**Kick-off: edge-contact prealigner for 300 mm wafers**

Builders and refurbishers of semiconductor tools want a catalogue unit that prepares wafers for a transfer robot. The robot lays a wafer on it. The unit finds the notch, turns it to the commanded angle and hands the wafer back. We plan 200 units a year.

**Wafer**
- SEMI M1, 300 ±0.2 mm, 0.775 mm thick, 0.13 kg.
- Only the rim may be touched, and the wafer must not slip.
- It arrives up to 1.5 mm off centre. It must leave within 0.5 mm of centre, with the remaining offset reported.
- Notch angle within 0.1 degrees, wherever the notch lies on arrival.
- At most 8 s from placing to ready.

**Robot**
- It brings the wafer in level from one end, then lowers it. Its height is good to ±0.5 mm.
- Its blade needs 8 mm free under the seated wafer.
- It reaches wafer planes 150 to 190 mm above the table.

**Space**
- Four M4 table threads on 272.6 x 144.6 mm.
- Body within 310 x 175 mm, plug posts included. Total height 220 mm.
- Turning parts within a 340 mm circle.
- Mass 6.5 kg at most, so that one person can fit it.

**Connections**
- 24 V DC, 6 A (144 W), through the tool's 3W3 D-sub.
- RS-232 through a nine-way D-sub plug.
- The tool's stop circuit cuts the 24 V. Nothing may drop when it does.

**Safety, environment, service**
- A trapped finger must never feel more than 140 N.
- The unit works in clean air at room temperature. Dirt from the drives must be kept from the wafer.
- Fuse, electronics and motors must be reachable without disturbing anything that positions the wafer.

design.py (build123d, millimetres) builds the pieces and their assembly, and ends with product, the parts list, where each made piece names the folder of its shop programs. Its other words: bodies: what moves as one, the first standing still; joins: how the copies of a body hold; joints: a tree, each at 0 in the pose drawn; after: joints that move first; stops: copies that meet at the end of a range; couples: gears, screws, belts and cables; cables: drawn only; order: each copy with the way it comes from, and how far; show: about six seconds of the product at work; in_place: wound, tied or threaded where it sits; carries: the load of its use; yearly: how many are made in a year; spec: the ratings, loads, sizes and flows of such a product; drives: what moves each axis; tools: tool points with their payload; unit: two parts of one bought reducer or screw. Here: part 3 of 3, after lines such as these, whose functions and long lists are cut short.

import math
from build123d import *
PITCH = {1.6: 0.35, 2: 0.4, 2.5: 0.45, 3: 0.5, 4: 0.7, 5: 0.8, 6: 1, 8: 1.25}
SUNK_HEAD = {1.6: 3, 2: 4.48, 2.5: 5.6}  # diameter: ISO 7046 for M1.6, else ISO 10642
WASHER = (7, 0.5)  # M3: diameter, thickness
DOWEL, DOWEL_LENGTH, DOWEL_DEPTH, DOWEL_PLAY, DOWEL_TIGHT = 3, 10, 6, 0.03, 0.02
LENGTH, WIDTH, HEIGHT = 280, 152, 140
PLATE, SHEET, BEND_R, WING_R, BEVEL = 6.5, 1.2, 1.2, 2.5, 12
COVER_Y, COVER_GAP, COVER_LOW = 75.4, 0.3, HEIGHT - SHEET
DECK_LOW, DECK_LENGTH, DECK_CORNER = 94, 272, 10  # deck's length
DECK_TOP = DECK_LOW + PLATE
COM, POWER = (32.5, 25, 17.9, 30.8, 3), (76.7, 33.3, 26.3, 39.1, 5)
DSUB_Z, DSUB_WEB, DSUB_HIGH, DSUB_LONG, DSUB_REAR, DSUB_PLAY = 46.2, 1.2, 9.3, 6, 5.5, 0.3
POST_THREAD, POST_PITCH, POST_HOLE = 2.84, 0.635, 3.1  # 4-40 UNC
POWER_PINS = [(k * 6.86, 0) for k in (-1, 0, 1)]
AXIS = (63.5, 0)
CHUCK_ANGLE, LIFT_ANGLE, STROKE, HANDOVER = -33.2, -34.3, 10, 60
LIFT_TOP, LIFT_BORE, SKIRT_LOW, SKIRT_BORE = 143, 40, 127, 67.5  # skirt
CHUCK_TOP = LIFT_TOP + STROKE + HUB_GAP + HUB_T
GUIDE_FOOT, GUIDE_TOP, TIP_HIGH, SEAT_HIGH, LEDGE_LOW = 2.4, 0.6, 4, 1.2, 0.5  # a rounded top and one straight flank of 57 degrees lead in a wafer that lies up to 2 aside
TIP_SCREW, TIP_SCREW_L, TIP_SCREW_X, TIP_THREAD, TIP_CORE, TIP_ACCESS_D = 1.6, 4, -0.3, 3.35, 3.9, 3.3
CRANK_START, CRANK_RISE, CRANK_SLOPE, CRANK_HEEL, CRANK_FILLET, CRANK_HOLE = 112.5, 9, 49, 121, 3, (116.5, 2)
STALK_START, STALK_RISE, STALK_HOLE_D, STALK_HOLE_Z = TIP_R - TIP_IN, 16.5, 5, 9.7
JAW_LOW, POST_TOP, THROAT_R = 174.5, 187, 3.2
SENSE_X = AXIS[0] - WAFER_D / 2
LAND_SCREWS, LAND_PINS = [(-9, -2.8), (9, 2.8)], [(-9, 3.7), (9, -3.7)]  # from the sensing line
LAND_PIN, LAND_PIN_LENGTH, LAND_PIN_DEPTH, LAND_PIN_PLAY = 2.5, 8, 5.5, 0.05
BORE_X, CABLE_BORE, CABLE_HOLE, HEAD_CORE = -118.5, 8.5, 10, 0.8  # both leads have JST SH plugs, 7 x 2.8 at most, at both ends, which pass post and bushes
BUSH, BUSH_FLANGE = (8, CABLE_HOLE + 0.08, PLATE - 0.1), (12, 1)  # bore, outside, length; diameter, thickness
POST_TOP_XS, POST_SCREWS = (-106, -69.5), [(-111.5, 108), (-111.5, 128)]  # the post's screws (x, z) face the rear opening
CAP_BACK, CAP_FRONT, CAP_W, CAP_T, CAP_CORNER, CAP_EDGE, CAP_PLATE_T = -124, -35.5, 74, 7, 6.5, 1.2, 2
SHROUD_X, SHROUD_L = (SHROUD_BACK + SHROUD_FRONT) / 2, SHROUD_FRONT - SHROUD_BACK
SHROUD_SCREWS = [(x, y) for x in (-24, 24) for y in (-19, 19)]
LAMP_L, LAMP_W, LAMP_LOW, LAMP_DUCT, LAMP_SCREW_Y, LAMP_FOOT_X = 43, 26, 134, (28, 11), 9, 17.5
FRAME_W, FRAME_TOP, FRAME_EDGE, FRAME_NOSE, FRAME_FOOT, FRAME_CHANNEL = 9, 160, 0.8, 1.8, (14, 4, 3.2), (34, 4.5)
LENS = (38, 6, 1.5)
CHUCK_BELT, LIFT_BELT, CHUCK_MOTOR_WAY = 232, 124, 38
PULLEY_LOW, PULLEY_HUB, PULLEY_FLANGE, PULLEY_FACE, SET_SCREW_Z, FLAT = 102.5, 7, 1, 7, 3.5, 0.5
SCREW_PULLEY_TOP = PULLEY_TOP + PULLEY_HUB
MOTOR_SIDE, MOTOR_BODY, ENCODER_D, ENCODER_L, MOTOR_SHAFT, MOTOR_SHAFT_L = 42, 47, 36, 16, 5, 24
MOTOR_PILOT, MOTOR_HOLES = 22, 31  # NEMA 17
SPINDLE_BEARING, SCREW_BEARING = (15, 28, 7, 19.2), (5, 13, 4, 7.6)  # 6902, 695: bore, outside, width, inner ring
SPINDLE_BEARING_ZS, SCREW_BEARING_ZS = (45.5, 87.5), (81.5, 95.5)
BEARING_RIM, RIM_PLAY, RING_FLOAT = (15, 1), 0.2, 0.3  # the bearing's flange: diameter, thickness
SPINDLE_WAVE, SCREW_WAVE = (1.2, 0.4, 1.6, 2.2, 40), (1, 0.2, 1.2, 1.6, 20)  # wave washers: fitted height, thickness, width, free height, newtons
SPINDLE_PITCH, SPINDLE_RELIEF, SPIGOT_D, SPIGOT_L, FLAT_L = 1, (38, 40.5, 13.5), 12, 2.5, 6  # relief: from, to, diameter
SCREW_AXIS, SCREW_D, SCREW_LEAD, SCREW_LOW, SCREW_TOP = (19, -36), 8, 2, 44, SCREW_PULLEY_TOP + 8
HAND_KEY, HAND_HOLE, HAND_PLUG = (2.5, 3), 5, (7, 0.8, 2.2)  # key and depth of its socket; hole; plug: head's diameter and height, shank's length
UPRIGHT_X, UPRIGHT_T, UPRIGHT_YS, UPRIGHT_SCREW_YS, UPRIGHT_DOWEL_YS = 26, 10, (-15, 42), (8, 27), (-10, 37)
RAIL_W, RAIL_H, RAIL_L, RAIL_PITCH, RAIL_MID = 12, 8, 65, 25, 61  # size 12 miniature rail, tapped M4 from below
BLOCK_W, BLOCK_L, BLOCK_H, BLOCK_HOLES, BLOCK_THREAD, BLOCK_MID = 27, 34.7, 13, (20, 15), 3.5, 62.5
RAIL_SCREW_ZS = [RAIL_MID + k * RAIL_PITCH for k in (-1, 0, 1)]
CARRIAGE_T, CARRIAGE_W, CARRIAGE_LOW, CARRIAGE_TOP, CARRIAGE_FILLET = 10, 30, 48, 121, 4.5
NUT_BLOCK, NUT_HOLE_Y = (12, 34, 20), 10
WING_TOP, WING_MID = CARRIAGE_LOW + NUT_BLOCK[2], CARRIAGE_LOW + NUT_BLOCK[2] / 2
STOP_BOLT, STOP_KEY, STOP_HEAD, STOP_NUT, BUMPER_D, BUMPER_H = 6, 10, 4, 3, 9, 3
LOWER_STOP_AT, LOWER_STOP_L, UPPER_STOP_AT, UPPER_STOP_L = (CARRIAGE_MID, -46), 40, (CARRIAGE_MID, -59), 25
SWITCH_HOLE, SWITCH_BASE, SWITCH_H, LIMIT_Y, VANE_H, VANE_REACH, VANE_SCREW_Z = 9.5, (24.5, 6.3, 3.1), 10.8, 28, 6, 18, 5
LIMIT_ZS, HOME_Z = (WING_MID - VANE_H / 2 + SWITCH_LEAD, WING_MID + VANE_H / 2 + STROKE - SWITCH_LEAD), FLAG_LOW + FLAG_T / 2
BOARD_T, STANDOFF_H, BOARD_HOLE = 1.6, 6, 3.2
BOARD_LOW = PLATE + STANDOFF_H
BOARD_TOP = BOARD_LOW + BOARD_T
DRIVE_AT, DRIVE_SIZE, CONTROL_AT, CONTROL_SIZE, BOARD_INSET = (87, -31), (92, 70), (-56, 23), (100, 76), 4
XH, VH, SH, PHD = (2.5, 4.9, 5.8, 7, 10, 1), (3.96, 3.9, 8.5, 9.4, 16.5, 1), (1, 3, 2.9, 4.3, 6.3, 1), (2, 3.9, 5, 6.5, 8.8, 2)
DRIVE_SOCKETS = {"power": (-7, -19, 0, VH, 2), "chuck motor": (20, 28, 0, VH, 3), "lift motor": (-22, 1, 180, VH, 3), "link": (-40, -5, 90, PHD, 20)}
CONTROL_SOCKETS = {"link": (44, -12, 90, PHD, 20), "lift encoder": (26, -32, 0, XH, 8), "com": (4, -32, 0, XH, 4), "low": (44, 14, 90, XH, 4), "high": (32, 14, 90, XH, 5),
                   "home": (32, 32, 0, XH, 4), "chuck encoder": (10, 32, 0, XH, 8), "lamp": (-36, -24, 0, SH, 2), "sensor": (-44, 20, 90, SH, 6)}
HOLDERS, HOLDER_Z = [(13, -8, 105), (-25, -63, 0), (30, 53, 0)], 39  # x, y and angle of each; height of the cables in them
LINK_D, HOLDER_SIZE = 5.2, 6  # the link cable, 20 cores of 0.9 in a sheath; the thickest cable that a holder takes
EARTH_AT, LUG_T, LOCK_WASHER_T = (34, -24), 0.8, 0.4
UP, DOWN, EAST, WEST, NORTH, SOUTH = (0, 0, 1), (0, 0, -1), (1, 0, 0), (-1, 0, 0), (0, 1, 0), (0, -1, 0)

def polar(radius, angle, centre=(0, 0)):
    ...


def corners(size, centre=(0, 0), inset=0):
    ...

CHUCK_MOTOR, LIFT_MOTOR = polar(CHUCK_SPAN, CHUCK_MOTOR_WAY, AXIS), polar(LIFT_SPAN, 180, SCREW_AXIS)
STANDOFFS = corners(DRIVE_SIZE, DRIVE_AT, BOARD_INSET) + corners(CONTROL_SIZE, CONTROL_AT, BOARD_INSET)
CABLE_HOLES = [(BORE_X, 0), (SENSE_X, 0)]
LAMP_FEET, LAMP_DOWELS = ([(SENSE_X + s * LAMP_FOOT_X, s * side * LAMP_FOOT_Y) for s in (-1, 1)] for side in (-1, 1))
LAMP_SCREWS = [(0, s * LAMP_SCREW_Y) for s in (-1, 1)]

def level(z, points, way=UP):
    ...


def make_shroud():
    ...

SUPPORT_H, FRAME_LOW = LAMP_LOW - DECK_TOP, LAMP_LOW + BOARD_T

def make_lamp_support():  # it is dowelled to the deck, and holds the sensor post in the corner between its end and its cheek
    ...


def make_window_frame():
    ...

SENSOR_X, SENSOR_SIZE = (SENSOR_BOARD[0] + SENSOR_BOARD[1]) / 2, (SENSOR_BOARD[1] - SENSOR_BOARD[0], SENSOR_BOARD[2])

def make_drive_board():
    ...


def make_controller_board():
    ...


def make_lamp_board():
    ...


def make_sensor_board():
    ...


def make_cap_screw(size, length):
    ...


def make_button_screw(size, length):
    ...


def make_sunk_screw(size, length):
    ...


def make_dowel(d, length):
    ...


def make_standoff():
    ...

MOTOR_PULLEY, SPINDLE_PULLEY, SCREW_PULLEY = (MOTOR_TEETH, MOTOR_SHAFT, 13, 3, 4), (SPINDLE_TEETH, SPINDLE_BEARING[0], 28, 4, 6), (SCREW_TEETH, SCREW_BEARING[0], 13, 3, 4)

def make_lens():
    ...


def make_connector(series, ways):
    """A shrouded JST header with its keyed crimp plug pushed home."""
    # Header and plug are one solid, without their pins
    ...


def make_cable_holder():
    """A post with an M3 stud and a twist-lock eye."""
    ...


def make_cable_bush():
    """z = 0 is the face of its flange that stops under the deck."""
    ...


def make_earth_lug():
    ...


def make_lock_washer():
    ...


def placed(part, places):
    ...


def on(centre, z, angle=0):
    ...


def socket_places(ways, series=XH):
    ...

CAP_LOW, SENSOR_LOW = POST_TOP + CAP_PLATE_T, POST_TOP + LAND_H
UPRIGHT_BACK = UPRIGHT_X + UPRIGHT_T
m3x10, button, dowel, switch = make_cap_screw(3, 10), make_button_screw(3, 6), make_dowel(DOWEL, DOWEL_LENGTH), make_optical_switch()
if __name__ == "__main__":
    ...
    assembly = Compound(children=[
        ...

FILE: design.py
        *placed(make_sunk_screw(2.5, 8), [on((x, 0), CAP_LOW) for x in POST_TOP_XS]),  # Plate screw
        Location((SENSOR_X, 0, SENSOR_LOW)) * make_sensor_board(),  # Sensor board-1
        *placed(make_dowel(LAND_PIN, LAND_PIN_LENGTH), [on((SENSE_X + x, y), SENSOR_LOW - LAND_PIN_DEPTH) for x, y in LAND_PINS]),  # Sensor dowel
        *placed(make_button_screw(2.5, 8), [on((SENSE_X + x, y), SENSOR_LOW + BOARD_T) for x, y in LAND_SCREWS]),  # Head screw
        Location((SHROUD_X, 0, HEIGHT)) * make_shroud(),  # Shroud-1
        *placed(button, [Pos(SHROUD_X, 0) * p for p in level(COVER_LOW, SHROUD_SCREWS, DOWN)]),  # Shroud screw
        Location((SENSE_X, 0, DECK_TOP)) * make_lamp_support(),  # Lamp support-1
        *placed(make_cap_screw(3, 12), level(DECK_LOW, LAMP_FEET, DOWN)),  # Support screw
        *placed(dowel, level(DECK_TOP + DOWEL_DEPTH, LAMP_DOWELS, DOWN)),  # Support dowel
        Location((SENSE_X, 0, LAMP_LOW)) * make_lamp_board(),  # Lamp board-1
        Location((SENSE_X, 0, FRAME_LOW)) * make_window_frame(),  # Window frame-1
        Location((SENSE_X, 0, FRAME_TOP - LENS[2])) * make_lens(),  # Lens-1
        *placed(make_cap_screw(3, 12), [Pos(SENSE_X, 0) * p for p in level(FRAME_LOW + FRAME_FOOT[1], LAMP_SCREWS)]),  # Frame screw

        *placed(make_standoff(), level(PLATE, STANDOFFS)),  # Standoff
        on(DRIVE_AT, BOARD_LOW) * make_drive_board(),  # Drive board-1
        on(CONTROL_AT, BOARD_LOW) * make_controller_board(),  # Controller board-1
        *placed(make_button_screw(3, 5), level(BOARD_TOP, STANDOFFS)),  # Board screw
        *placed(make_connector(VH, 2), socket_places(2, VH)),  # Supply connector
        *placed(make_connector(VH, 3), socket_places(3, VH)),  # Motor connector
        *placed(make_connector(PHD, 20), socket_places(20, PHD)),  # Link connector
        *placed(make_connector(XH, 8), socket_places(8)),  # Eight-way connector
        *placed(make_connector(XH, 4), socket_places(4)),  # Four-way connector
        *placed(make_connector(XH, 5), socket_places(5)),  # Five-way connector
        *placed(make_connector(SH, 6), [*socket_places(6, SH), on((BORE_X, 0), SENSOR_LOW, 90) * Rot(180, 0, 0)]),  # Sensor connector
        *placed(make_connector(SH, 2), [*socket_places(2, SH), on((SENSE_X, 0), LAMP_LOW) * Rot(180, 0, 0)]),  # Lamp connector
        *placed(make_cable_holder(), [on((x, y), PLATE, angle) for x, y, angle in HOLDERS]),  # Cable holder
        *placed(make_cable_bush(), level(DECK_LOW, CABLE_HOLES)),  # Cable bush
        on(EARTH_AT, PLATE, 180) * make_earth_lug(),  # Earth lug-1
        on(EARTH_AT, PLATE + LUG_T) * make_lock_washer(),  # Lock washer-1
        on(EARTH_AT, PLATE + LUG_T + LOCK_WASHER_T) * button,  # Earth screw-1
    ])


# ================================================================ product
def copies(name, *numbers):
    """Copies by their numbers; a single number counts them from one."""
    return [f"{name}-{k}" for k in (range(1, numbers[0] + 1) if len(numbers) == 1 else range(numbers[0], numbers[1] + 1))]


def made(name, material, finish):
    return {name: {"folder": name.lower().replace(" ", "_"), "material": material, "finish": finish}}


def bought(name, what, finish="stainless steel", material=None, grams=None, threads=None):
    more = {key: value for key, value in (("material", material), ("grams", grams), ("threads", threads)) if value}
    return {name: {"bought": what, "finish": finish, **more}}


def thread(d, start, end, male=False, pitch=None):
    return {"male": male, "d": d, "pitch": pitch or PITCH[d], "from": start, "to": end}


def bought_pulley(name, sizes, grams):
    teeth, shaft, hub, screw, _ = sizes
    return bought(name, f"timing pulley 2GT, {teeth} teeth, bore {shaft}, flanged", "aluminium", "aluminium", grams, [thread(screw, (hub / 2, 0, SET_SCREW_Z), (shaft / 2, 0, SET_SCREW_Z))])

def bought_stop(name, length, grams):
    head = BUMPER_H + STOP_HEAD
    return bought(name, f"stopper bolt M{STOP_BOLT}x{length}, hexagon head with bonded urethane bumper {BUMPER_D} x {BUMPER_H}, 90 Shore A", "stainless steel", "stainless steel", grams,
                  [thread(STOP_BOLT, (0, 0, -head), (0, 0, -head - length), True)])


def bought_wave(name, bearing, wave):
    high, thick, _, free, newtons = wave
    return bought(name, f"wave spring washer for a {bearing[1]} mm bearing seat, {thick} thick, free height {free}, {newtons} N at {high}", material="stainless steel")


def bought_dsub(name, what, plug, colour):
    nuts = [thread(POST_THREAD, (s * plug[1] / 2, 0, 0), (s * plug[1] / 2, 0, -3.5), pitch=POST_PITCH) for s in (-1, 1)]
    return bought(f"{name} shell", what, "nickel", "steel", 4, nuts) | bought(f"{name} insulator", what, colour, "PBT-GF30", 2) | bought(f"{name} pin", what, "gold", "brass")


def put(names, way=None, travel=20):
    return {"put": [names] if isinstance(names, str) else names} | ({"from": way, "travel": travel} if way else {})


def spider_steps(kind, first):
    arms = range(first, first + 3)
    return [put(f"{kind} hub-1"),
            *[{"group": f"{kind} arm {k}", "steps": [put(f"{kind} arm-{k - first + 1}"), put(copies("Arm dowel", 2 * k - 1, 2 * k), DOWN, 8), put(f"Tip-{k}", UP, 8),
                                                     put(f"{kind} tip screw-{k - first + 1}", DOWN, 25)]} for k in arms],
            put([f"@{kind} arm {k}" for k in arms], UP, 12), put(copies("Arm screw", first, first + 2), DOWN, 25)]


def cable(d, finish, *way):
    return {"d": d, "finish": finish, "through": [["frame", point, direction] for point, direction in way]}


def plug_top(table, name, offset=0):
    centre = DRIVE_AT if table is DRIVE_SOCKETS else CONTROL_AT
    x, y, angle, series, _ = table[name]
    return *polar(offset, angle, (centre[0] + x, centre[1] + y)), BOARD_TOP + series[4]


def head_lead(name, x, board, finishes):
    """The cores from a socket under a board of the sensor head, down through the deck to the controller."""
    _, _, angle, series, ways = CONTROL_SOCKETS[name]
    offsets = [(k - (ways - 1) / 2) * series[0] for k in range(ways)]
    return [cable(HEAD_CORE, f"{finish} plastic", *[((*polar(offset, angle, (x, 0)), z), DOWN) for z in (board - series[4], DECK_LOW - 10)], (plug_top(CONTROL_SOCKETS, name, offset), DOWN))
            for offset, finish in zip(offsets, finishes)]


ALUMINIUM, STAINLESS, FREE_STAINLESS = "aluminium 6061-T6", "stainless steel 304", "stainless steel 303"
NICKEL, ANODISED, BLACK_ANODISED = "#b3a996 nickel", "aluminium", "#15171c aluminium"
MOTOR = "brushless servo motor 42 mm, 24 V 30 W, 0.07 N m, 4000 rpm, with Hall sensors and 1250-line encoder"
LEAD_SCREW = "lead screw Tr8x2 with machined end, 2.5 mm hexagon socket in that end, and preloaded acetal nut block"
FLANGED_BEARING = f"flanged ball bearing F695, {SCREW_BEARING[0]} x {SCREW_BEARING[1]} x {SCREW_BEARING[2]}, flange {BEARING_RIM[0]} x {BEARING_RIM[1]}"
RAIL = f"miniature linear ball guide, size 12, rail {RAIL_L} long tapped M4 from below, with block"
SOLDER_Y = DSUB_WEB - WIDTH / 2 + DSUB_REAR + 3
LEAD_Z, ENCODER_Z = DECK_LOW - MOTOR_BODY + 5, DECK_LOW - MOTOR_BODY - 9
LEAD_OUT, ENCODER_OUT = MOTOR_SIDE / 2 + 2, ENCODER_D / 2 + 2
DRIVE_CONNECTORS = ["Supply connector-1", *copies("Motor connector", 2), "Link connector-1"]
CONTROL_CONNECTORS = ["Link connector-2", *copies("Eight-way connector", 2), *copies("Four-way connector", 3), "Five-way connector-1", "Sensor connector-1", "Lamp connector-1"]
SERIAL_PLUG = ["Serial shell-1", "Serial insulator-1", *copies("Serial pin", 9)]
POWER_PLUG = ["Power shell-1", "Power insulator-1", *copies("Power pin", 3)]

product = {
    "name": "Edge-contact wafer prealigner, 300 mm",
    "yearly": 200,
    "pieces": {
        **made("Base plate", ALUMINIUM, NICKEL), **made("Connector panel", ALUMINIUM, NICKEL), **made("Rear panel", ALUMINIUM, NICKEL),
        **made("Deck", ALUMINIUM, NICKEL), **made("Flange bar", ALUMINIUM, NICKEL), **made("Cover", STAINLESS, "brushed stainless steel"),
        **made("Chuck hub", ALUMINIUM, ANODISED), **made("Chuck arm", ALUMINIUM, ANODISED), **made("Lift hub", ALUMINIUM, ANODISED), **made("Lift arm", ALUMINIUM, ANODISED),
        **made("Tip", "acetal (POM)", "#b59a72 plastic"),
        **made("Spindle", FREE_STAINLESS, "stainless steel"), **made("Spindle housing", ALUMINIUM, ANODISED), **made("Spindle retainer", ALUMINIUM, ANODISED),
        **made("Inner spacer", FREE_STAINLESS, "stainless steel"), **made("Spindle collar", FREE_STAINLESS, "stainless steel"),
        **made("Home flag", STAINLESS, "stainless steel"), **made("Limit flag", STAINLESS, "stainless steel"),
        **made("Screw housing", ALUMINIUM, ANODISED), **made("Screw retainer", ALUMINIUM, ANODISED), **made("Screw collar", FREE_STAINLESS, "stainless steel"),
        **made("Upright", ALUMINIUM, ANODISED), **made("Carriage", ALUMINIUM, ANODISED), **made("Lift plate", ALUMINIUM, ANODISED),
        **made("Outer spacer", FREE_STAINLESS, "stainless steel"),
        **made("Sensor post", ALUMINIUM, NICKEL), **made("Sensor cap", ALUMINIUM, NICKEL), **made("Cap plate", "aluminium 5052-H32", BLACK_ANODISED),
        **made("Shroud", ALUMINIUM, "nickel"), **made("Lamp support", ALUMINIUM, ANODISED), **made("Window frame", "ABS", "black plastic"),
        **made("Drive board", "FR4", "green plastic"), **made("Controller board", "FR4", "green plastic"), **made("Lamp board", "FR4", "green plastic"), **made("Sensor board", "FR4", "green plastic"),

        **bought("Motor", MOTOR, "black paint", "steel", 290, [thread(3, (x, y, 0), (x, y, -4.5)) for x, y in corners((MOTOR_HOLES, MOTOR_HOLES))]),
        **bought("Rotor", MOTOR, "steel", "steel", 70),
        **bought_pulley("Motor pulley", MOTOR_PULLEY, 4), **bought_pulley("Spindle pulley", SPINDLE_PULLEY, 53), **bought_pulley("Screw pulley", SCREW_PULLEY, 4),
        **bought("Chuck belt", f"timing belt 2GT, {CHUCK_BELT} long, 6 wide", "black rubber", "rubber", 2), **bought("Lift belt", f"timing belt 2GT, {LIFT_BELT} long, 6 wide", "black rubber", "rubber", 1),
        **bought("Lead screw", LEAD_SCREW, "stainless steel", "stainless steel", 21, [thread(SCREW_BEARING[0], (0, 0, SCREW_TOP - SCREW_BEARING_ZS[0]), (0, 0, SCREW_PULLEY_TOP - SCREW_BEARING_ZS[0] - 2), True)]),
        **bought("Lead nut", LEAD_SCREW, "black plastic", "acetal", 12, [thread(4, (-NUT_BLOCK[0] / 2, y, NUT_BLOCK[2] / 2), (NUT_BLOCK[0] / 2, y, NUT_BLOCK[2] / 2)) for y in (-NUT_HOLE_Y, NUT_HOLE_Y)]),
        **bought("Rail", RAIL, "stainless steel", "stainless steel", 42, [thread(4, (0, z - RAIL_MID, 0), (0, z - RAIL_MID, RAIL_H)) for z in RAIL_SCREW_ZS]),
        **bought("Rail block", RAIL, "stainless steel", "stainless steel", 34, [thread(3, (x, y, BLOCK_H), (x, y, BLOCK_H - BLOCK_THREAD)) for x, y in corners(BLOCK_HOLES)]),
        **bought("Spindle bearing outer", "BEARING 6902", "steel"), **bought("Spindle bearing inner", "BEARING 6902", "steel"),
        **bought("Screw bearing outer", "BEARING 695", "steel"), **bought("Screw bearing inner", "BEARING 695", "steel"),
        **bought("Flanged bearing outer", FLANGED_BEARING, "steel", "steel", 2), **bought("Flanged bearing inner", FLANGED_BEARING, "steel", "steel", 0.8),
        **bought_wave("Spindle wave washer", SPINDLE_BEARING, SPINDLE_WAVE), **bought_wave("Screw wave washer", SCREW_BEARING, SCREW_WAVE),
        **bought_stop("Lower stop", LOWER_STOP_L, 10), **bought_stop("Upper stop", UPPER_STOP_L, 8),
        **bought("Lock nut", "bearing lock nut KM2, M15x1", "steel", "steel", 10, [thread(SPINDLE_BEARING[0], (0, 0, 0), (0, 0, 5), pitch=SPINDLE_PITCH)]),
        **bought("Tab washer", "bearing lock washer MB2", "steel", "steel", 2),  # drawn with its tab already bent
        **bought("Optical switch", "slotted optical switch OPB830W, 5 V 20 mA, with leads", "black plastic", "PC", 2),
        **bought("Lens", "Fresnel collimating lens 38 x 6 x 1.5, focal length 22, red acrylic", "#30181a glass", "acrylic", 0.4),  # drawn without its grooves
        **bought_dsub("Serial", "D-sub plug DE-9, solder cups, 4-40 clinch nuts", COM, "black plastic"),
        **bought_dsub("Power", "D-sub power plug DA-3W3, 20 A contacts, 4-40 clinch nuts", POWER, "#0c2a20 plastic"),
        **bought("Jack post", "D-sub jack post 4-40", "brass", "steel", 1, [thread(POST_THREAD, (0, 0, 0), (0, 0, -5.5), True, POST_PITCH)]),
        **bought("Supply connector", "JST VH header with plug, 2 ways, 10 A", "white plastic", "PA6", 2), **bought("Motor connector", "JST VH header with plug, 3 ways, 10 A", "white plastic", "PA6", 3),
        **bought("Link connector", "JST PHD header with plug, 20 ways, 3 A", "white plastic", "PA6", 2), **bought("Eight-way connector", "JST XH header with plug, 8 ways, 3 A", "white plastic", "PA6", 1.5),
        **bought("Four-way connector", "JST XH header with plug, 4 ways, 3 A", "white plastic", "PA6", 1), **bought("Five-way connector", "JST XH header with plug, 5 ways, 3 A", "white plastic", "PA6", 1),
        **bought("Sensor connector", "JST SH header with plug, 6 ways, 1 A", "white plastic", "PA6", 0.2), **bought("Lamp connector", "JST SH header with plug, 2 ways, 1 A", "white plastic", "PA6", 0.1),
        **bought("Earth lug", "crimp ring terminal M3 for earth wire", "tin", "copper", 1), **bought("Lock washer", "toothed lock washer DIN 6797 A, M3", "stainless steel", "stainless steel"),
        **bought("Standoff", "hexagon standoff M3 x 6, male and female", "brass", "brass", 1, [thread(3, (0, 0, 0), (0, 0, -5), True), thread(3, (0, 0, STANDOFF_H), (0, 0, STANDOFF_H - 4.5))]),
        **bought("Cable holder", f"screw-in twist-lock cable holder M3, for cables to {HOLDER_SIZE} mm", "white plastic", "PA6", 0.8, [thread(3, (0, 0, 0), (0, 0, -5), True)]),
        **bought("Cable bush", f"flanged push-in cable bush for a {CABLE_HOLE} mm hole, bore {BUSH[0]}", "black plastic", "PA6", 0.2),
        **bought("Key plug", f"push-in plug for a {HAND_HOLE} mm hole", "black plastic", "PA6", 0.1),
        **bought("Motor screw", "socket cap screw M3x10 with captive washer", material="stainless steel", threads=[thread(3, (0, 0, 0), (0, 0, WASHER[1] - 10), True)]),
        **bought("Chuck tip screw", f"countersunk screw M{TIP_SCREW}x{TIP_SCREW_L}, head to ISO 7046", material="stainless steel",
                 threads=[thread(TIP_SCREW, (0, 0, (TIP_SCREW - SUNK_HEAD[TIP_SCREW]) / 2), (0, 0, -TIP_SCREW_L), True)]),
        **{name: {"bought": size, "finish": "stainless steel"} for size, names in {
            "ISO4762 M1.6x4": ["Lift tip screw"], "ISO4762 M2.5x10": ["Panel screw"], "ISO4762 M3x8": ["Switch screw"], "ISO4762 M3x10": ["Cartridge screw", "Block screw", "Lift plate screw"],
            "ISO4762 M4x12": ["Rail screw"], "ISO4762 M3x12": ["Post screw", "Support screw", "Frame screw"], "ISO4762 M3x14": ["Housing screw"], "ISO4762 M3x16": ["Lift hub screw", "Retainer screw"],
            "ISO4762 M3x20": ["Chuck screw"], "ISO4762 M4x10": ["Upright foot screw"], "ISO4762 M4x14": ["Upright top screw"], "ISO4762 M4x16": ["Nut screw"], "ISO4035 M6": ["Stop nut"],
            "ISO7380 M2.5x6": ["Flag screw"], "ISO7380 M2.5x8": ["Head screw"], "ISO7380 M3x5": ["Board screw"], "ISO7380 M3x6": ["Cover screw", "Shroud screw", "Earth screw"],
            "ISO7380 M8x10": ["Vacuum plug"], "ISO10642 M2x5": ["Cap screw"], "ISO10642 M2x4": ["Arm screw"], "ISO10642 M2.5x8": ["Plate screw"], "ISO10642 M2.5x10": ["Bar screw"],
            "ISO4026 M3x4": ["Motor set screw", "Screw set screw"], "ISO4026 M4x6": ["Spindle set screw"], "ISO4026 M4x10": ["Levelling screw"],
            "ISO2338 2x4": ["Arm dowel"], "ISO2338 2.5x8": ["Sensor dowel"], "ISO2338 3x10": ["Chuck dowel", "Upright dowel", "Carriage dowel", "Switch dowel", "Support dowel"],
            "ISO7040 M5": ["Screw nut"]}.items() for name in names},
    },
    "bodies": {
        "frame": ["Base plate-1"],
        "chuck": ["Chuck hub-1", *copies("Chuck arm", 3), *copies("Tip", 3), *copies("Arm dowel", 6), *copies("Arm screw", 3), *copies("Chuck screw", 3), "Chuck dowel-1", "Spindle-1",
                  *copies("Chuck tip screw", 3), *copies("Spindle bearing inner", 2), "Inner spacer-1", *copies("Spindle collar", 2), "Home flag-1", "Tab washer-1", "Lock nut-1", "Spindle pulley-1", "Spindle set screw-1"],
        "lift": ["Lift hub-1", *copies("Lift arm", 3), *copies("Tip", 4, 6), *copies("Arm dowel", 7, 12), *copies("Arm screw", 4, 6), *copies("Lift hub screw", 3), *copies("Levelling screw", 3),
                 "Lift plate-1", *copies("Lift plate screw", 2), *copies("Carriage dowel", 2), "Carriage-1", "Rail block-1", *copies("Block screw", 4), "Lead nut-1", *copies("Nut screw", 2),
                 "Limit flag-1", *copies("Flag screw", 2), *copies("Lift tip screw", 3)],
        "chuck rotor": ["Rotor-1", "Motor pulley-1", "Motor set screw-1"],
        "lead screw": ["Lead screw-1", "Screw bearing inner-1", "Flanged bearing inner-1", *copies("Screw collar", 2), "Screw pulley-1", "Screw set screw-1", "Screw nut-1"],
        "lift rotor": ["Rotor-2", "Motor pulley-2", "Motor set screw-2"],
    },
    "joins": [
        *[[f"Arm dowel-{6 * n + 2 * k - j}", f"{kind} arm-{k}", "glue"] for n, kind in enumerate(("Chuck", "Lift")) for k in (1, 2, 3) for j in (0, 1)],  # retaining compound
        ["Chuck dowel-1", "Spindle-1", "press"], *[[pin, "Upright-1", "press"] for pin in copies("Upright dowel", 4)], *[[pin, "Carriage-1", "press"] for pin in copies("Carriage dowel", 2)],
        *[[pin, "Upright-1", "press"] for pin in copies("Switch dowel", 3)], *[[pin, "Lamp support-1", "press"] for pin in copies("Support dowel", 2)],
        *[[pin, "Sensor post-1", "press"] for pin in copies("Sensor dowel", 2)], ["Lens-1", "Window frame-1", "glue"], ["Key plug-1", "Cover-1", "press"], *[[bush, "Deck-1", "press"] for bush in copies("Cable bush", 2)],
        ["Sensor connector-2", "Sensor board-1", "solder"], ["Lamp connector-2", "Lamp board-1", "solder"],
        *[[name, "Drive board-1", "solder"] for name in DRIVE_CONNECTORS], *[[name, "Controller board-1", "solder"] for name in CONTROL_CONNECTORS],
    ],
    "joints": [
        {"name": "chuck", "type": "hinge", "on": "frame", "moves": "chuck", "at": [*AXIS, CHUCK_TOP], "axis": UP},
        {"name": "lift", "type": "slide", "on": "frame", "moves": "lift", "at": [*AXIS, LIFT_TOP], "axis": UP, "range": [0, STROKE], "after": {"chuck": HANDOVER}},
        {"name": "chuck rotor", "type": "hinge", "on": "frame", "moves": "chuck rotor", "at": [*CHUCK_MOTOR, DECK_LOW], "axis": UP},
        {"name": "lead screw", "type": "hinge", "on": "frame", "moves": "lead screw", "at": [*SCREW_AXIS, SCREW_BEARING_ZS[1]], "axis": UP},
        {"name": "lift rotor", "type": "hinge", "on": "frame", "moves": "lift rotor", "at": [*LIFT_MOTOR, DECK_LOW], "axis": UP},
    ],
    "stops": [{"joint": "lift", "at": 0, "between": ["Carriage-1", "Lower stop-1"]}, {"joint": "lift", "at": STROKE, "between": ["Carriage-1", "Upper stop-1"]}],
    "couples": [
        {"follows": "chuck rotor", "drive": "chuck", "between": ["Motor pulley-1", "Spindle pulley-1"], "belt": "Chuck belt-1"},
        {"follows": "lead screw", "drive": "lift", "ratio": -360 / SCREW_LEAD, "between": ["Lead screw-1", "Lead nut-1"], "unit": True},
        {"follows": "lift rotor", "drive": "lead screw", "between": ["Motor pulley-2", "Screw pulley-1"], "belt": "Lift belt-1"},
    ],
    # Each motor gives 0.07 N m at 1.7 A; belts pass 95%, the lead screw 30%. The chuck's bridge cuts off at 2.44 A (0.1 N m).
    # The lift's cuts off at 1 A: 37 N for the 5 N that it carries, and 56 N with a freshly greased screw (46%). At 20 mm/s rotor, pulleys and screw hold 7.2 mJ.
    # With that, the lift's weight and full current throughout, a finger (75 N/mm) is pinched with 124 N at most, under the 140 N that may stay on it.
    # Only friction holds the wafer, 23 N mm at least. So the chuck starts and stops at 600 deg/s2 ("accel") at most, which asks 15 N mm,
    # and it reaches the notch angle in the direction of the scan, so that the belt's teeth stay on the same flanks.
    "drives": [{"joint": "chuck", "by": ["Motor-1", "Rotor-1"], "rated": 0.33, "peak": 0.47, "speed": 360, "accel": 600},
               {"joint": "lift", "by": ["Motor-2", "Rotor-2"], "rated": 36, "peak": 37, "speed": 20}],
    "tools": [{"on": "Chuck hub-1", "at": [*AXIS, CHUCK_TOP + CRANK_RISE + SEAT_HIGH], "payload_kg": 0.13},
              {"on": "Lift hub-1", "at": [*AXIS, LIFT_TOP + STALK_RISE + SEAT_HIGH], "payload_kg": 0.13}],
    # Rails:  24 V from the tool's 6 A supply through the 3W3 plug; 3 A fuse, series diode and suppressor on the drive board. Both axes and the logic draw 1.8 A at most.
    #         The tool's stop circuit cuts it.
    #         5 V, 1 A, step-down converter on the drive board; to the controller by the link cable.
    #         3.3 V, 0.3 A, regulator on the controller board.
    # Chuck motor, lift motor: a DRV8313 bridge each on the drive board, by the two motor cables. Its shunt's comparator chops without the processor;
    #         an amplifier on the same shunt feeds the controller's current loop by the link cable. No brakes, no fan.
    # Encoders and Hall sensors (5 V): timer inputs of the controller, by the two encoder cables.
    # Home, low and high switches (5 V): controller inputs, one cable each; low and high have unlike plugs.
    # Lamp (one LED at the focus of the lens, 5 V, 20 mA): a transistor on the controller. Line sensor (3.3 V): clock outputs and analogue input of the controller.
    # Host: RS-232 transceiver on the controller, by the serial cable. Earth: first power pin to the lug on the base.
    # A sheathed cable is drawn as one round strand that ends at the middle of its plug
    "cables": [
        # The leads of the connector panel have loops, so that it can be drawn out and unplugged.
        cable(2.2, "red plastic", ((POWER[0], SOLDER_Y, DSUB_Z), NORTH), ((92, -56, 66), EAST), ((116, -42, 72), NORTH), ((94, -29, 70), WEST), ((78, -42, 54), (0, -0.6, -0.8)),
              (plug_top(DRIVE_SOCKETS, "power", -2), DOWN)),
        cable(2.2, "black plastic", ((POWER[0] + POWER_PINS[2][0], SOLDER_Y, DSUB_Z), NORTH), ((99, -55, 56), EAST), ((118, -42, 62), NORTH), ((98, -29, 64), WEST), ((83, -41, 51), (0, -0.6, -0.8)),
              (plug_top(DRIVE_SOCKETS, "power", 2), DOWN)),
        cable(2.2, "green plastic", ((POWER[0] + POWER_PINS[0][0], SOLDER_Y, DSUB_Z), NORTH), ((65, -53, 62), UP), ((52, -50, 78), WEST), ((39, -49, 60), DOWN), ((35, -49, 22), DOWN),
              ((EARTH_AT[0], EARTH_AT[1] - 11, PLATE + 1.8), NORTH)),
        cable(3, "grey plastic", ((COM[0], SOLDER_Y, DSUB_Z), NORTH), ((21, -55, 41), WEST), ((-12, -63, HOLDER_Z), WEST), ((-38, -63, HOLDER_Z), WEST), ((-52, -49, 38), NORTH), ((-52, -20, 38), NORTH),
              (plug_top(CONTROL_SOCKETS, "com"), DOWN)),
        cable(4, "black plastic", ((CHUCK_MOTOR[0], CHUCK_MOTOR[1] - LEAD_OUT, LEAD_Z), SOUTH), (plug_top(DRIVE_SOCKETS, "chuck motor"), DOWN)),
        cable(4, "black plastic", ((LIFT_MOTOR[0], LIFT_MOTOR[1] + LEAD_OUT, LEAD_Z), NORTH), ((-13, 1, 48), (1, 0, -0.5)), ((2, -5, 31), (0.6, -0.6, -0.6)), ((22, -21, 26), (1, -0.4, 0.3)),
              ((50, -29, 45), EAST), (plug_top(DRIVE_SOCKETS, "lift motor"), DOWN)),
        cable(3.5, "grey plastic", ((CHUCK_MOTOR[0] - ENCODER_OUT, CHUCK_MOTOR[1], ENCODER_Z), WEST), ((40, 53, HOLDER_Z), WEST), ((20, 53, HOLDER_Z), WEST), ((-30, 52, 40), WEST), (plug_top(CONTROL_SOCKETS, "chuck encoder"), DOWN)),
        cable(3.5, "grey plastic", ((LIFT_MOTOR[0] + ENCODER_OUT, LIFT_MOTOR[1], ENCODER_Z), EAST), ((6, -23, 38), NORTH), ((-8, -9, 39), WEST), ((-16, -8, 39), WEST), (plug_top(CONTROL_SOCKETS, "lift encoder"), DOWN)),
        cable(LINK_D, "grey plastic", (plug_top(DRIVE_SOCKETS, "link"), UP), ((31, -33, HOLDER_Z), (*polar(1, 165), 0)),
              *[((*polar(along, HOLDERS[0][2], HOLDERS[0][:2]), HOLDER_Z), (*polar(1, HOLDERS[0][2]), 0)) for along in (-2, 2)],
              ((3, 5, HOLDER_Z), (*polar(1, 155), 0)), (plug_top(CONTROL_SOCKETS, "link"), DOWN)),
        cable(2.5, "grey plastic", ((UPRIGHT_BACK + 4.5, SWITCH_BASE[1] / 2, HOME_Z - 3.8), NORTH), ((41, 34, 32), NORTH), ((28, 47, 32), WEST), ((-13, 58, 35), WEST), (plug_top(CONTROL_SOCKETS, "home"), DOWN)),
        cable(2.5, "grey plastic", ((UPRIGHT_X - 9, LIMIT_Y + 6, LIMIT_ZS[0]), NORTH), ((7, 44, 53), WEST), ((-12, 41, 34), DOWN), (plug_top(CONTROL_SOCKETS, "low"), DOWN)),
        cable(2.5, "grey plastic", ((UPRIGHT_X - 9, LIMIT_Y + 6, LIMIT_ZS[1]), NORTH), ((7, 44, 70), WEST), ((-24, 41, 40), DOWN), (plug_top(CONTROL_SOCKETS, "high"), DOWN)),
        *head_lead("lamp", SENSE_X, LAMP_LOW, ("red", "black")),
        *head_lead("sensor", BORE_X, SENSOR_LOW, ("red", "black", "yellow", "blue", "white", "black")),
    ],
    "order": [
        {"group": "spindle cartridge", "steps": [
            put("Spindle housing-1"), put(["Spindle bearing outer-1", "Spindle bearing inner-1"], UP, 60), put("Inner spacer-1", UP, 55),
            put(["Spindle bearing outer-2", "Spindle bearing inner-2"], UP), put("Spindle wave washer-1", UP)]},
        {"group": "screw cartridge", "steps": [
            put("Screw housing-1"), put(["Screw bearing outer-1", "Screw bearing inner-1"], UP, 25), put(["Lead screw-1", "Lead nut-1"], DOWN, 60), put("Screw collar-1", UP, 55),
            put("Screw wave washer-1", UP, 55), put("Outer spacer-1", UP, 55), put(["Flanged bearing outer-1", "Flanged bearing inner-1"], UP, 45)]},
        {"group": "upright", "steps": [
            put("Upright-1"), put(copies("Upright dowel", 2), UP), put(copies("Upright dowel", 3, 4), DOWN), put(copies("Switch dowel", 2), WEST), put("Switch dowel-3", EAST),
            put(["Rail-1", "Rail block-1"], WEST), put(copies("Rail screw", 3), EAST),
            put(copies("Optical switch", 2), WEST), put(copies("Switch screw", 2), WEST), put("Optical switch-3", EAST), put("Switch screw-3", EAST)]},
        {"group": "carriage", "steps": [put("Carriage-1"), put(copies("Carriage dowel", 2), UP), put("Limit flag-1", NORTH), put(copies("Flag screw", 2), NORTH)]},
        {"group": "spindle", "steps": [
            put("Spindle-1"), put("Chuck dowel-1", UP), put("Spindle pulley-1", DOWN, 95), put("Spindle set screw-1", (*polar(1, CHUCK_ANGLE), 0)), put("Spindle collar-2", DOWN, 80)]},
        {"group": "window", "steps": [put("Window frame-1"), put("Lens-1", UP)]},
        {"group": "support", "steps": [put("Lamp support-1"), put(copies("Support dowel", 2), DOWN)]},
        {"group": "lamp board", "steps": [put("Lamp board-1"), put("Lamp connector-2", DOWN)]},
        {"group": "deck", "steps": [
            put("Deck-1"), put(copies("Cable bush", 2), DOWN, 10), put("@spindle cartridge", DOWN), put("Spindle retainer-1", UP), put(copies("Housing screw", 3), UP),
            put("@screw cartridge", DOWN, 50), put("Screw retainer-1", UP, 40), put(copies("Retainer screw", 3), UP),
            put("Screw collar-2", UP, 40), put("Screw pulley-1", UP, 30), put("Screw nut-1", UP), put("Screw set screw-1", SOUTH),
            put("@upright", DOWN, 90), put(copies("Upright top screw", 2), UP), put("Upper stop-1", DOWN, 30), put("Stop nut-2", UP),
            put("@carriage", DOWN, 130), put(copies("Block screw", 4) + copies("Nut screw", 2), WEST),
            # So far the screw's housing hangs loose by its retainer. The nut is wound to the top, where it sets the housing in line with the rail, and these screws lock it there.
            put(copies("Cartridge screw", 3), UP),
            put("@spindle", UP, 100), put("Spindle collar-1", DOWN, 45), put("Home flag-1", DOWN, 40), put("Tab washer-1", DOWN, 40), put("Lock nut-1", DOWN, 35),
            put(["Motor-1", "Rotor-1"], DOWN, 30), put(["Motor-2", "Rotor-2"], DOWN, 30), put(copies("Motor screw", 8), UP), put(copies("Motor pulley", 2), UP),
            put("Motor set screw-1", (*polar(1, CHUCK_MOTOR_WAY), 0)), put("Motor set screw-2", WEST),
            {"put": ["Chuck belt-1"], "in_place": "wound"}, {"put": ["Lift belt-1"], "in_place": "wound"},
            put("Lift plate-1", UP, 30), put(copies("Lift plate screw", 2), UP),
            put("@support", UP), put(copies("Support screw", 2), DOWN), put("@lamp board", UP), put("@window", UP), put(copies("Frame screw", 2), UP, 35)]},
        {"group": "drive board", "steps": [put("Drive board-1"), put(DRIVE_CONNECTORS, UP)]},
        {"group": "controller board", "steps": [put("Controller board-1"), put(CONTROL_CONNECTORS, UP)]},
        {"group": "front", "steps": [put("Connector panel-1"), put(SERIAL_PLUG, NORTH), put(POWER_PLUG, NORTH), put(copies("Jack post", 4), SOUTH), put("Vacuum plug-1", SOUTH)]},
        {"group": "cover", "steps": [put("Cover-1"), put("Key plug-1", UP), put("Shroud-1", UP), put(copies("Shroud screw", 4), DOWN)]},
        {"group": "sensor board", "steps": [put("Sensor board-1"), put("Sensor connector-2", DOWN)]},
        # The head is closed on the bench with its lead plugged in; the lead's free plug goes ahead of it through the deck, and into the controller from the rear.
        {"group": "head", "steps": [
            put("Sensor post-1"), put(copies("Sensor dowel", 2), UP), put("Cap plate-1", UP), put(copies("Plate screw", 2), UP), put("@sensor board", UP), put(copies("Head screw", 2), UP),
            put("Sensor cap-1", UP), put(copies("Cap screw", 4), DOWN)]},
        {"group": "lower stop", "steps": [put("Lower stop-1"), put("Stop nut-1", DOWN)]},
        {"group": "chuck spider", "steps": spider_steps("Chuck", 1)},
        {"group": "lift spider", "steps": spider_steps("Lift", 4)},
        put("Base plate-1"), put(copies("Standoff", 8), UP), put(["@drive board", "@controller board"], UP), put(copies("Board screw", 8), UP), put("Earth lug-1", UP), put("Lock washer-1", UP), put("Earth screw-1", UP),
        put("@lower stop", UP), put(copies("Cable holder", 3), UP),
        put("@deck", UP, 40), put(copies("Upright foot screw", 2), DOWN),
        put(copies("Flange bar", 2), SOUTH), put(copies("Bar screw", 2), SOUTH), put(copies("Flange bar", 3, 4), NORTH), put(copies("Bar screw", 3, 4), NORTH),
        put("@cover", UP, 165), put(copies("Cover screw", 7, 10), SOUTH), put(copies("Cover screw", 11, 14), NORTH),
        put("@head", UP, 70), put(copies("Post screw", 2), NORTH, 75),
        put("@lift spider", UP, 40), put(copies("Lift hub screw", 3) + copies("Levelling screw", 3), UP), put("@chuck spider", UP, 30), put(copies("Chuck screw", 3), UP, 30),
        put("@front", SOUTH), put(copies("Panel screw", 6), SOUTH), put(copies("Cover screw", 3), UP),
        put("Rear panel-1", NORTH), put(copies("Panel screw", 7, 12), NORTH), put(copies("Cover screw", 4, 6), UP),
    ],
    # The chuck scans a full turn, parks between the lift arms, is turned under the lifted wafer, takes it back, scans it again and sets the notch.
    "show": [{"move": {"chuck": 360 + HANDOVER}, "seconds": 2.2}, {"move": {"lift": STROKE}, "seconds": 0.8}, {"move": {"chuck": 360 + HANDOVER - 30}, "seconds": 0.6},
             {"move": {"lift": 0}, "seconds": 0.8}, {"move": {"chuck": 720 + HANDOVER}, "seconds": 2.2}],
    "carries": [{"on": copies("Tip", 3), "newtons": 1.3}, {"on": copies("Tip", 4, 6), "newtons": 1.3}],
    "spec": {"grams": 5200, "size": [None, None, POST_TOP + CAP_PLATE_T + CAP_T], "volts": 24, "watts": 144,
             "loads": [{"on": "Upper stop-1", "newtons": 170, "way": UP, "at": [*UPPER_STOP_AT, WING_TOP + STROKE]},
                       {"on": "Lower stop-1", "newtons": 170, "way": DOWN, "at": [*LOWER_STOP_AT, CARRIAGE_LOW]}, {"joint": "chuck", "newton_metres": 0.47}]},
}
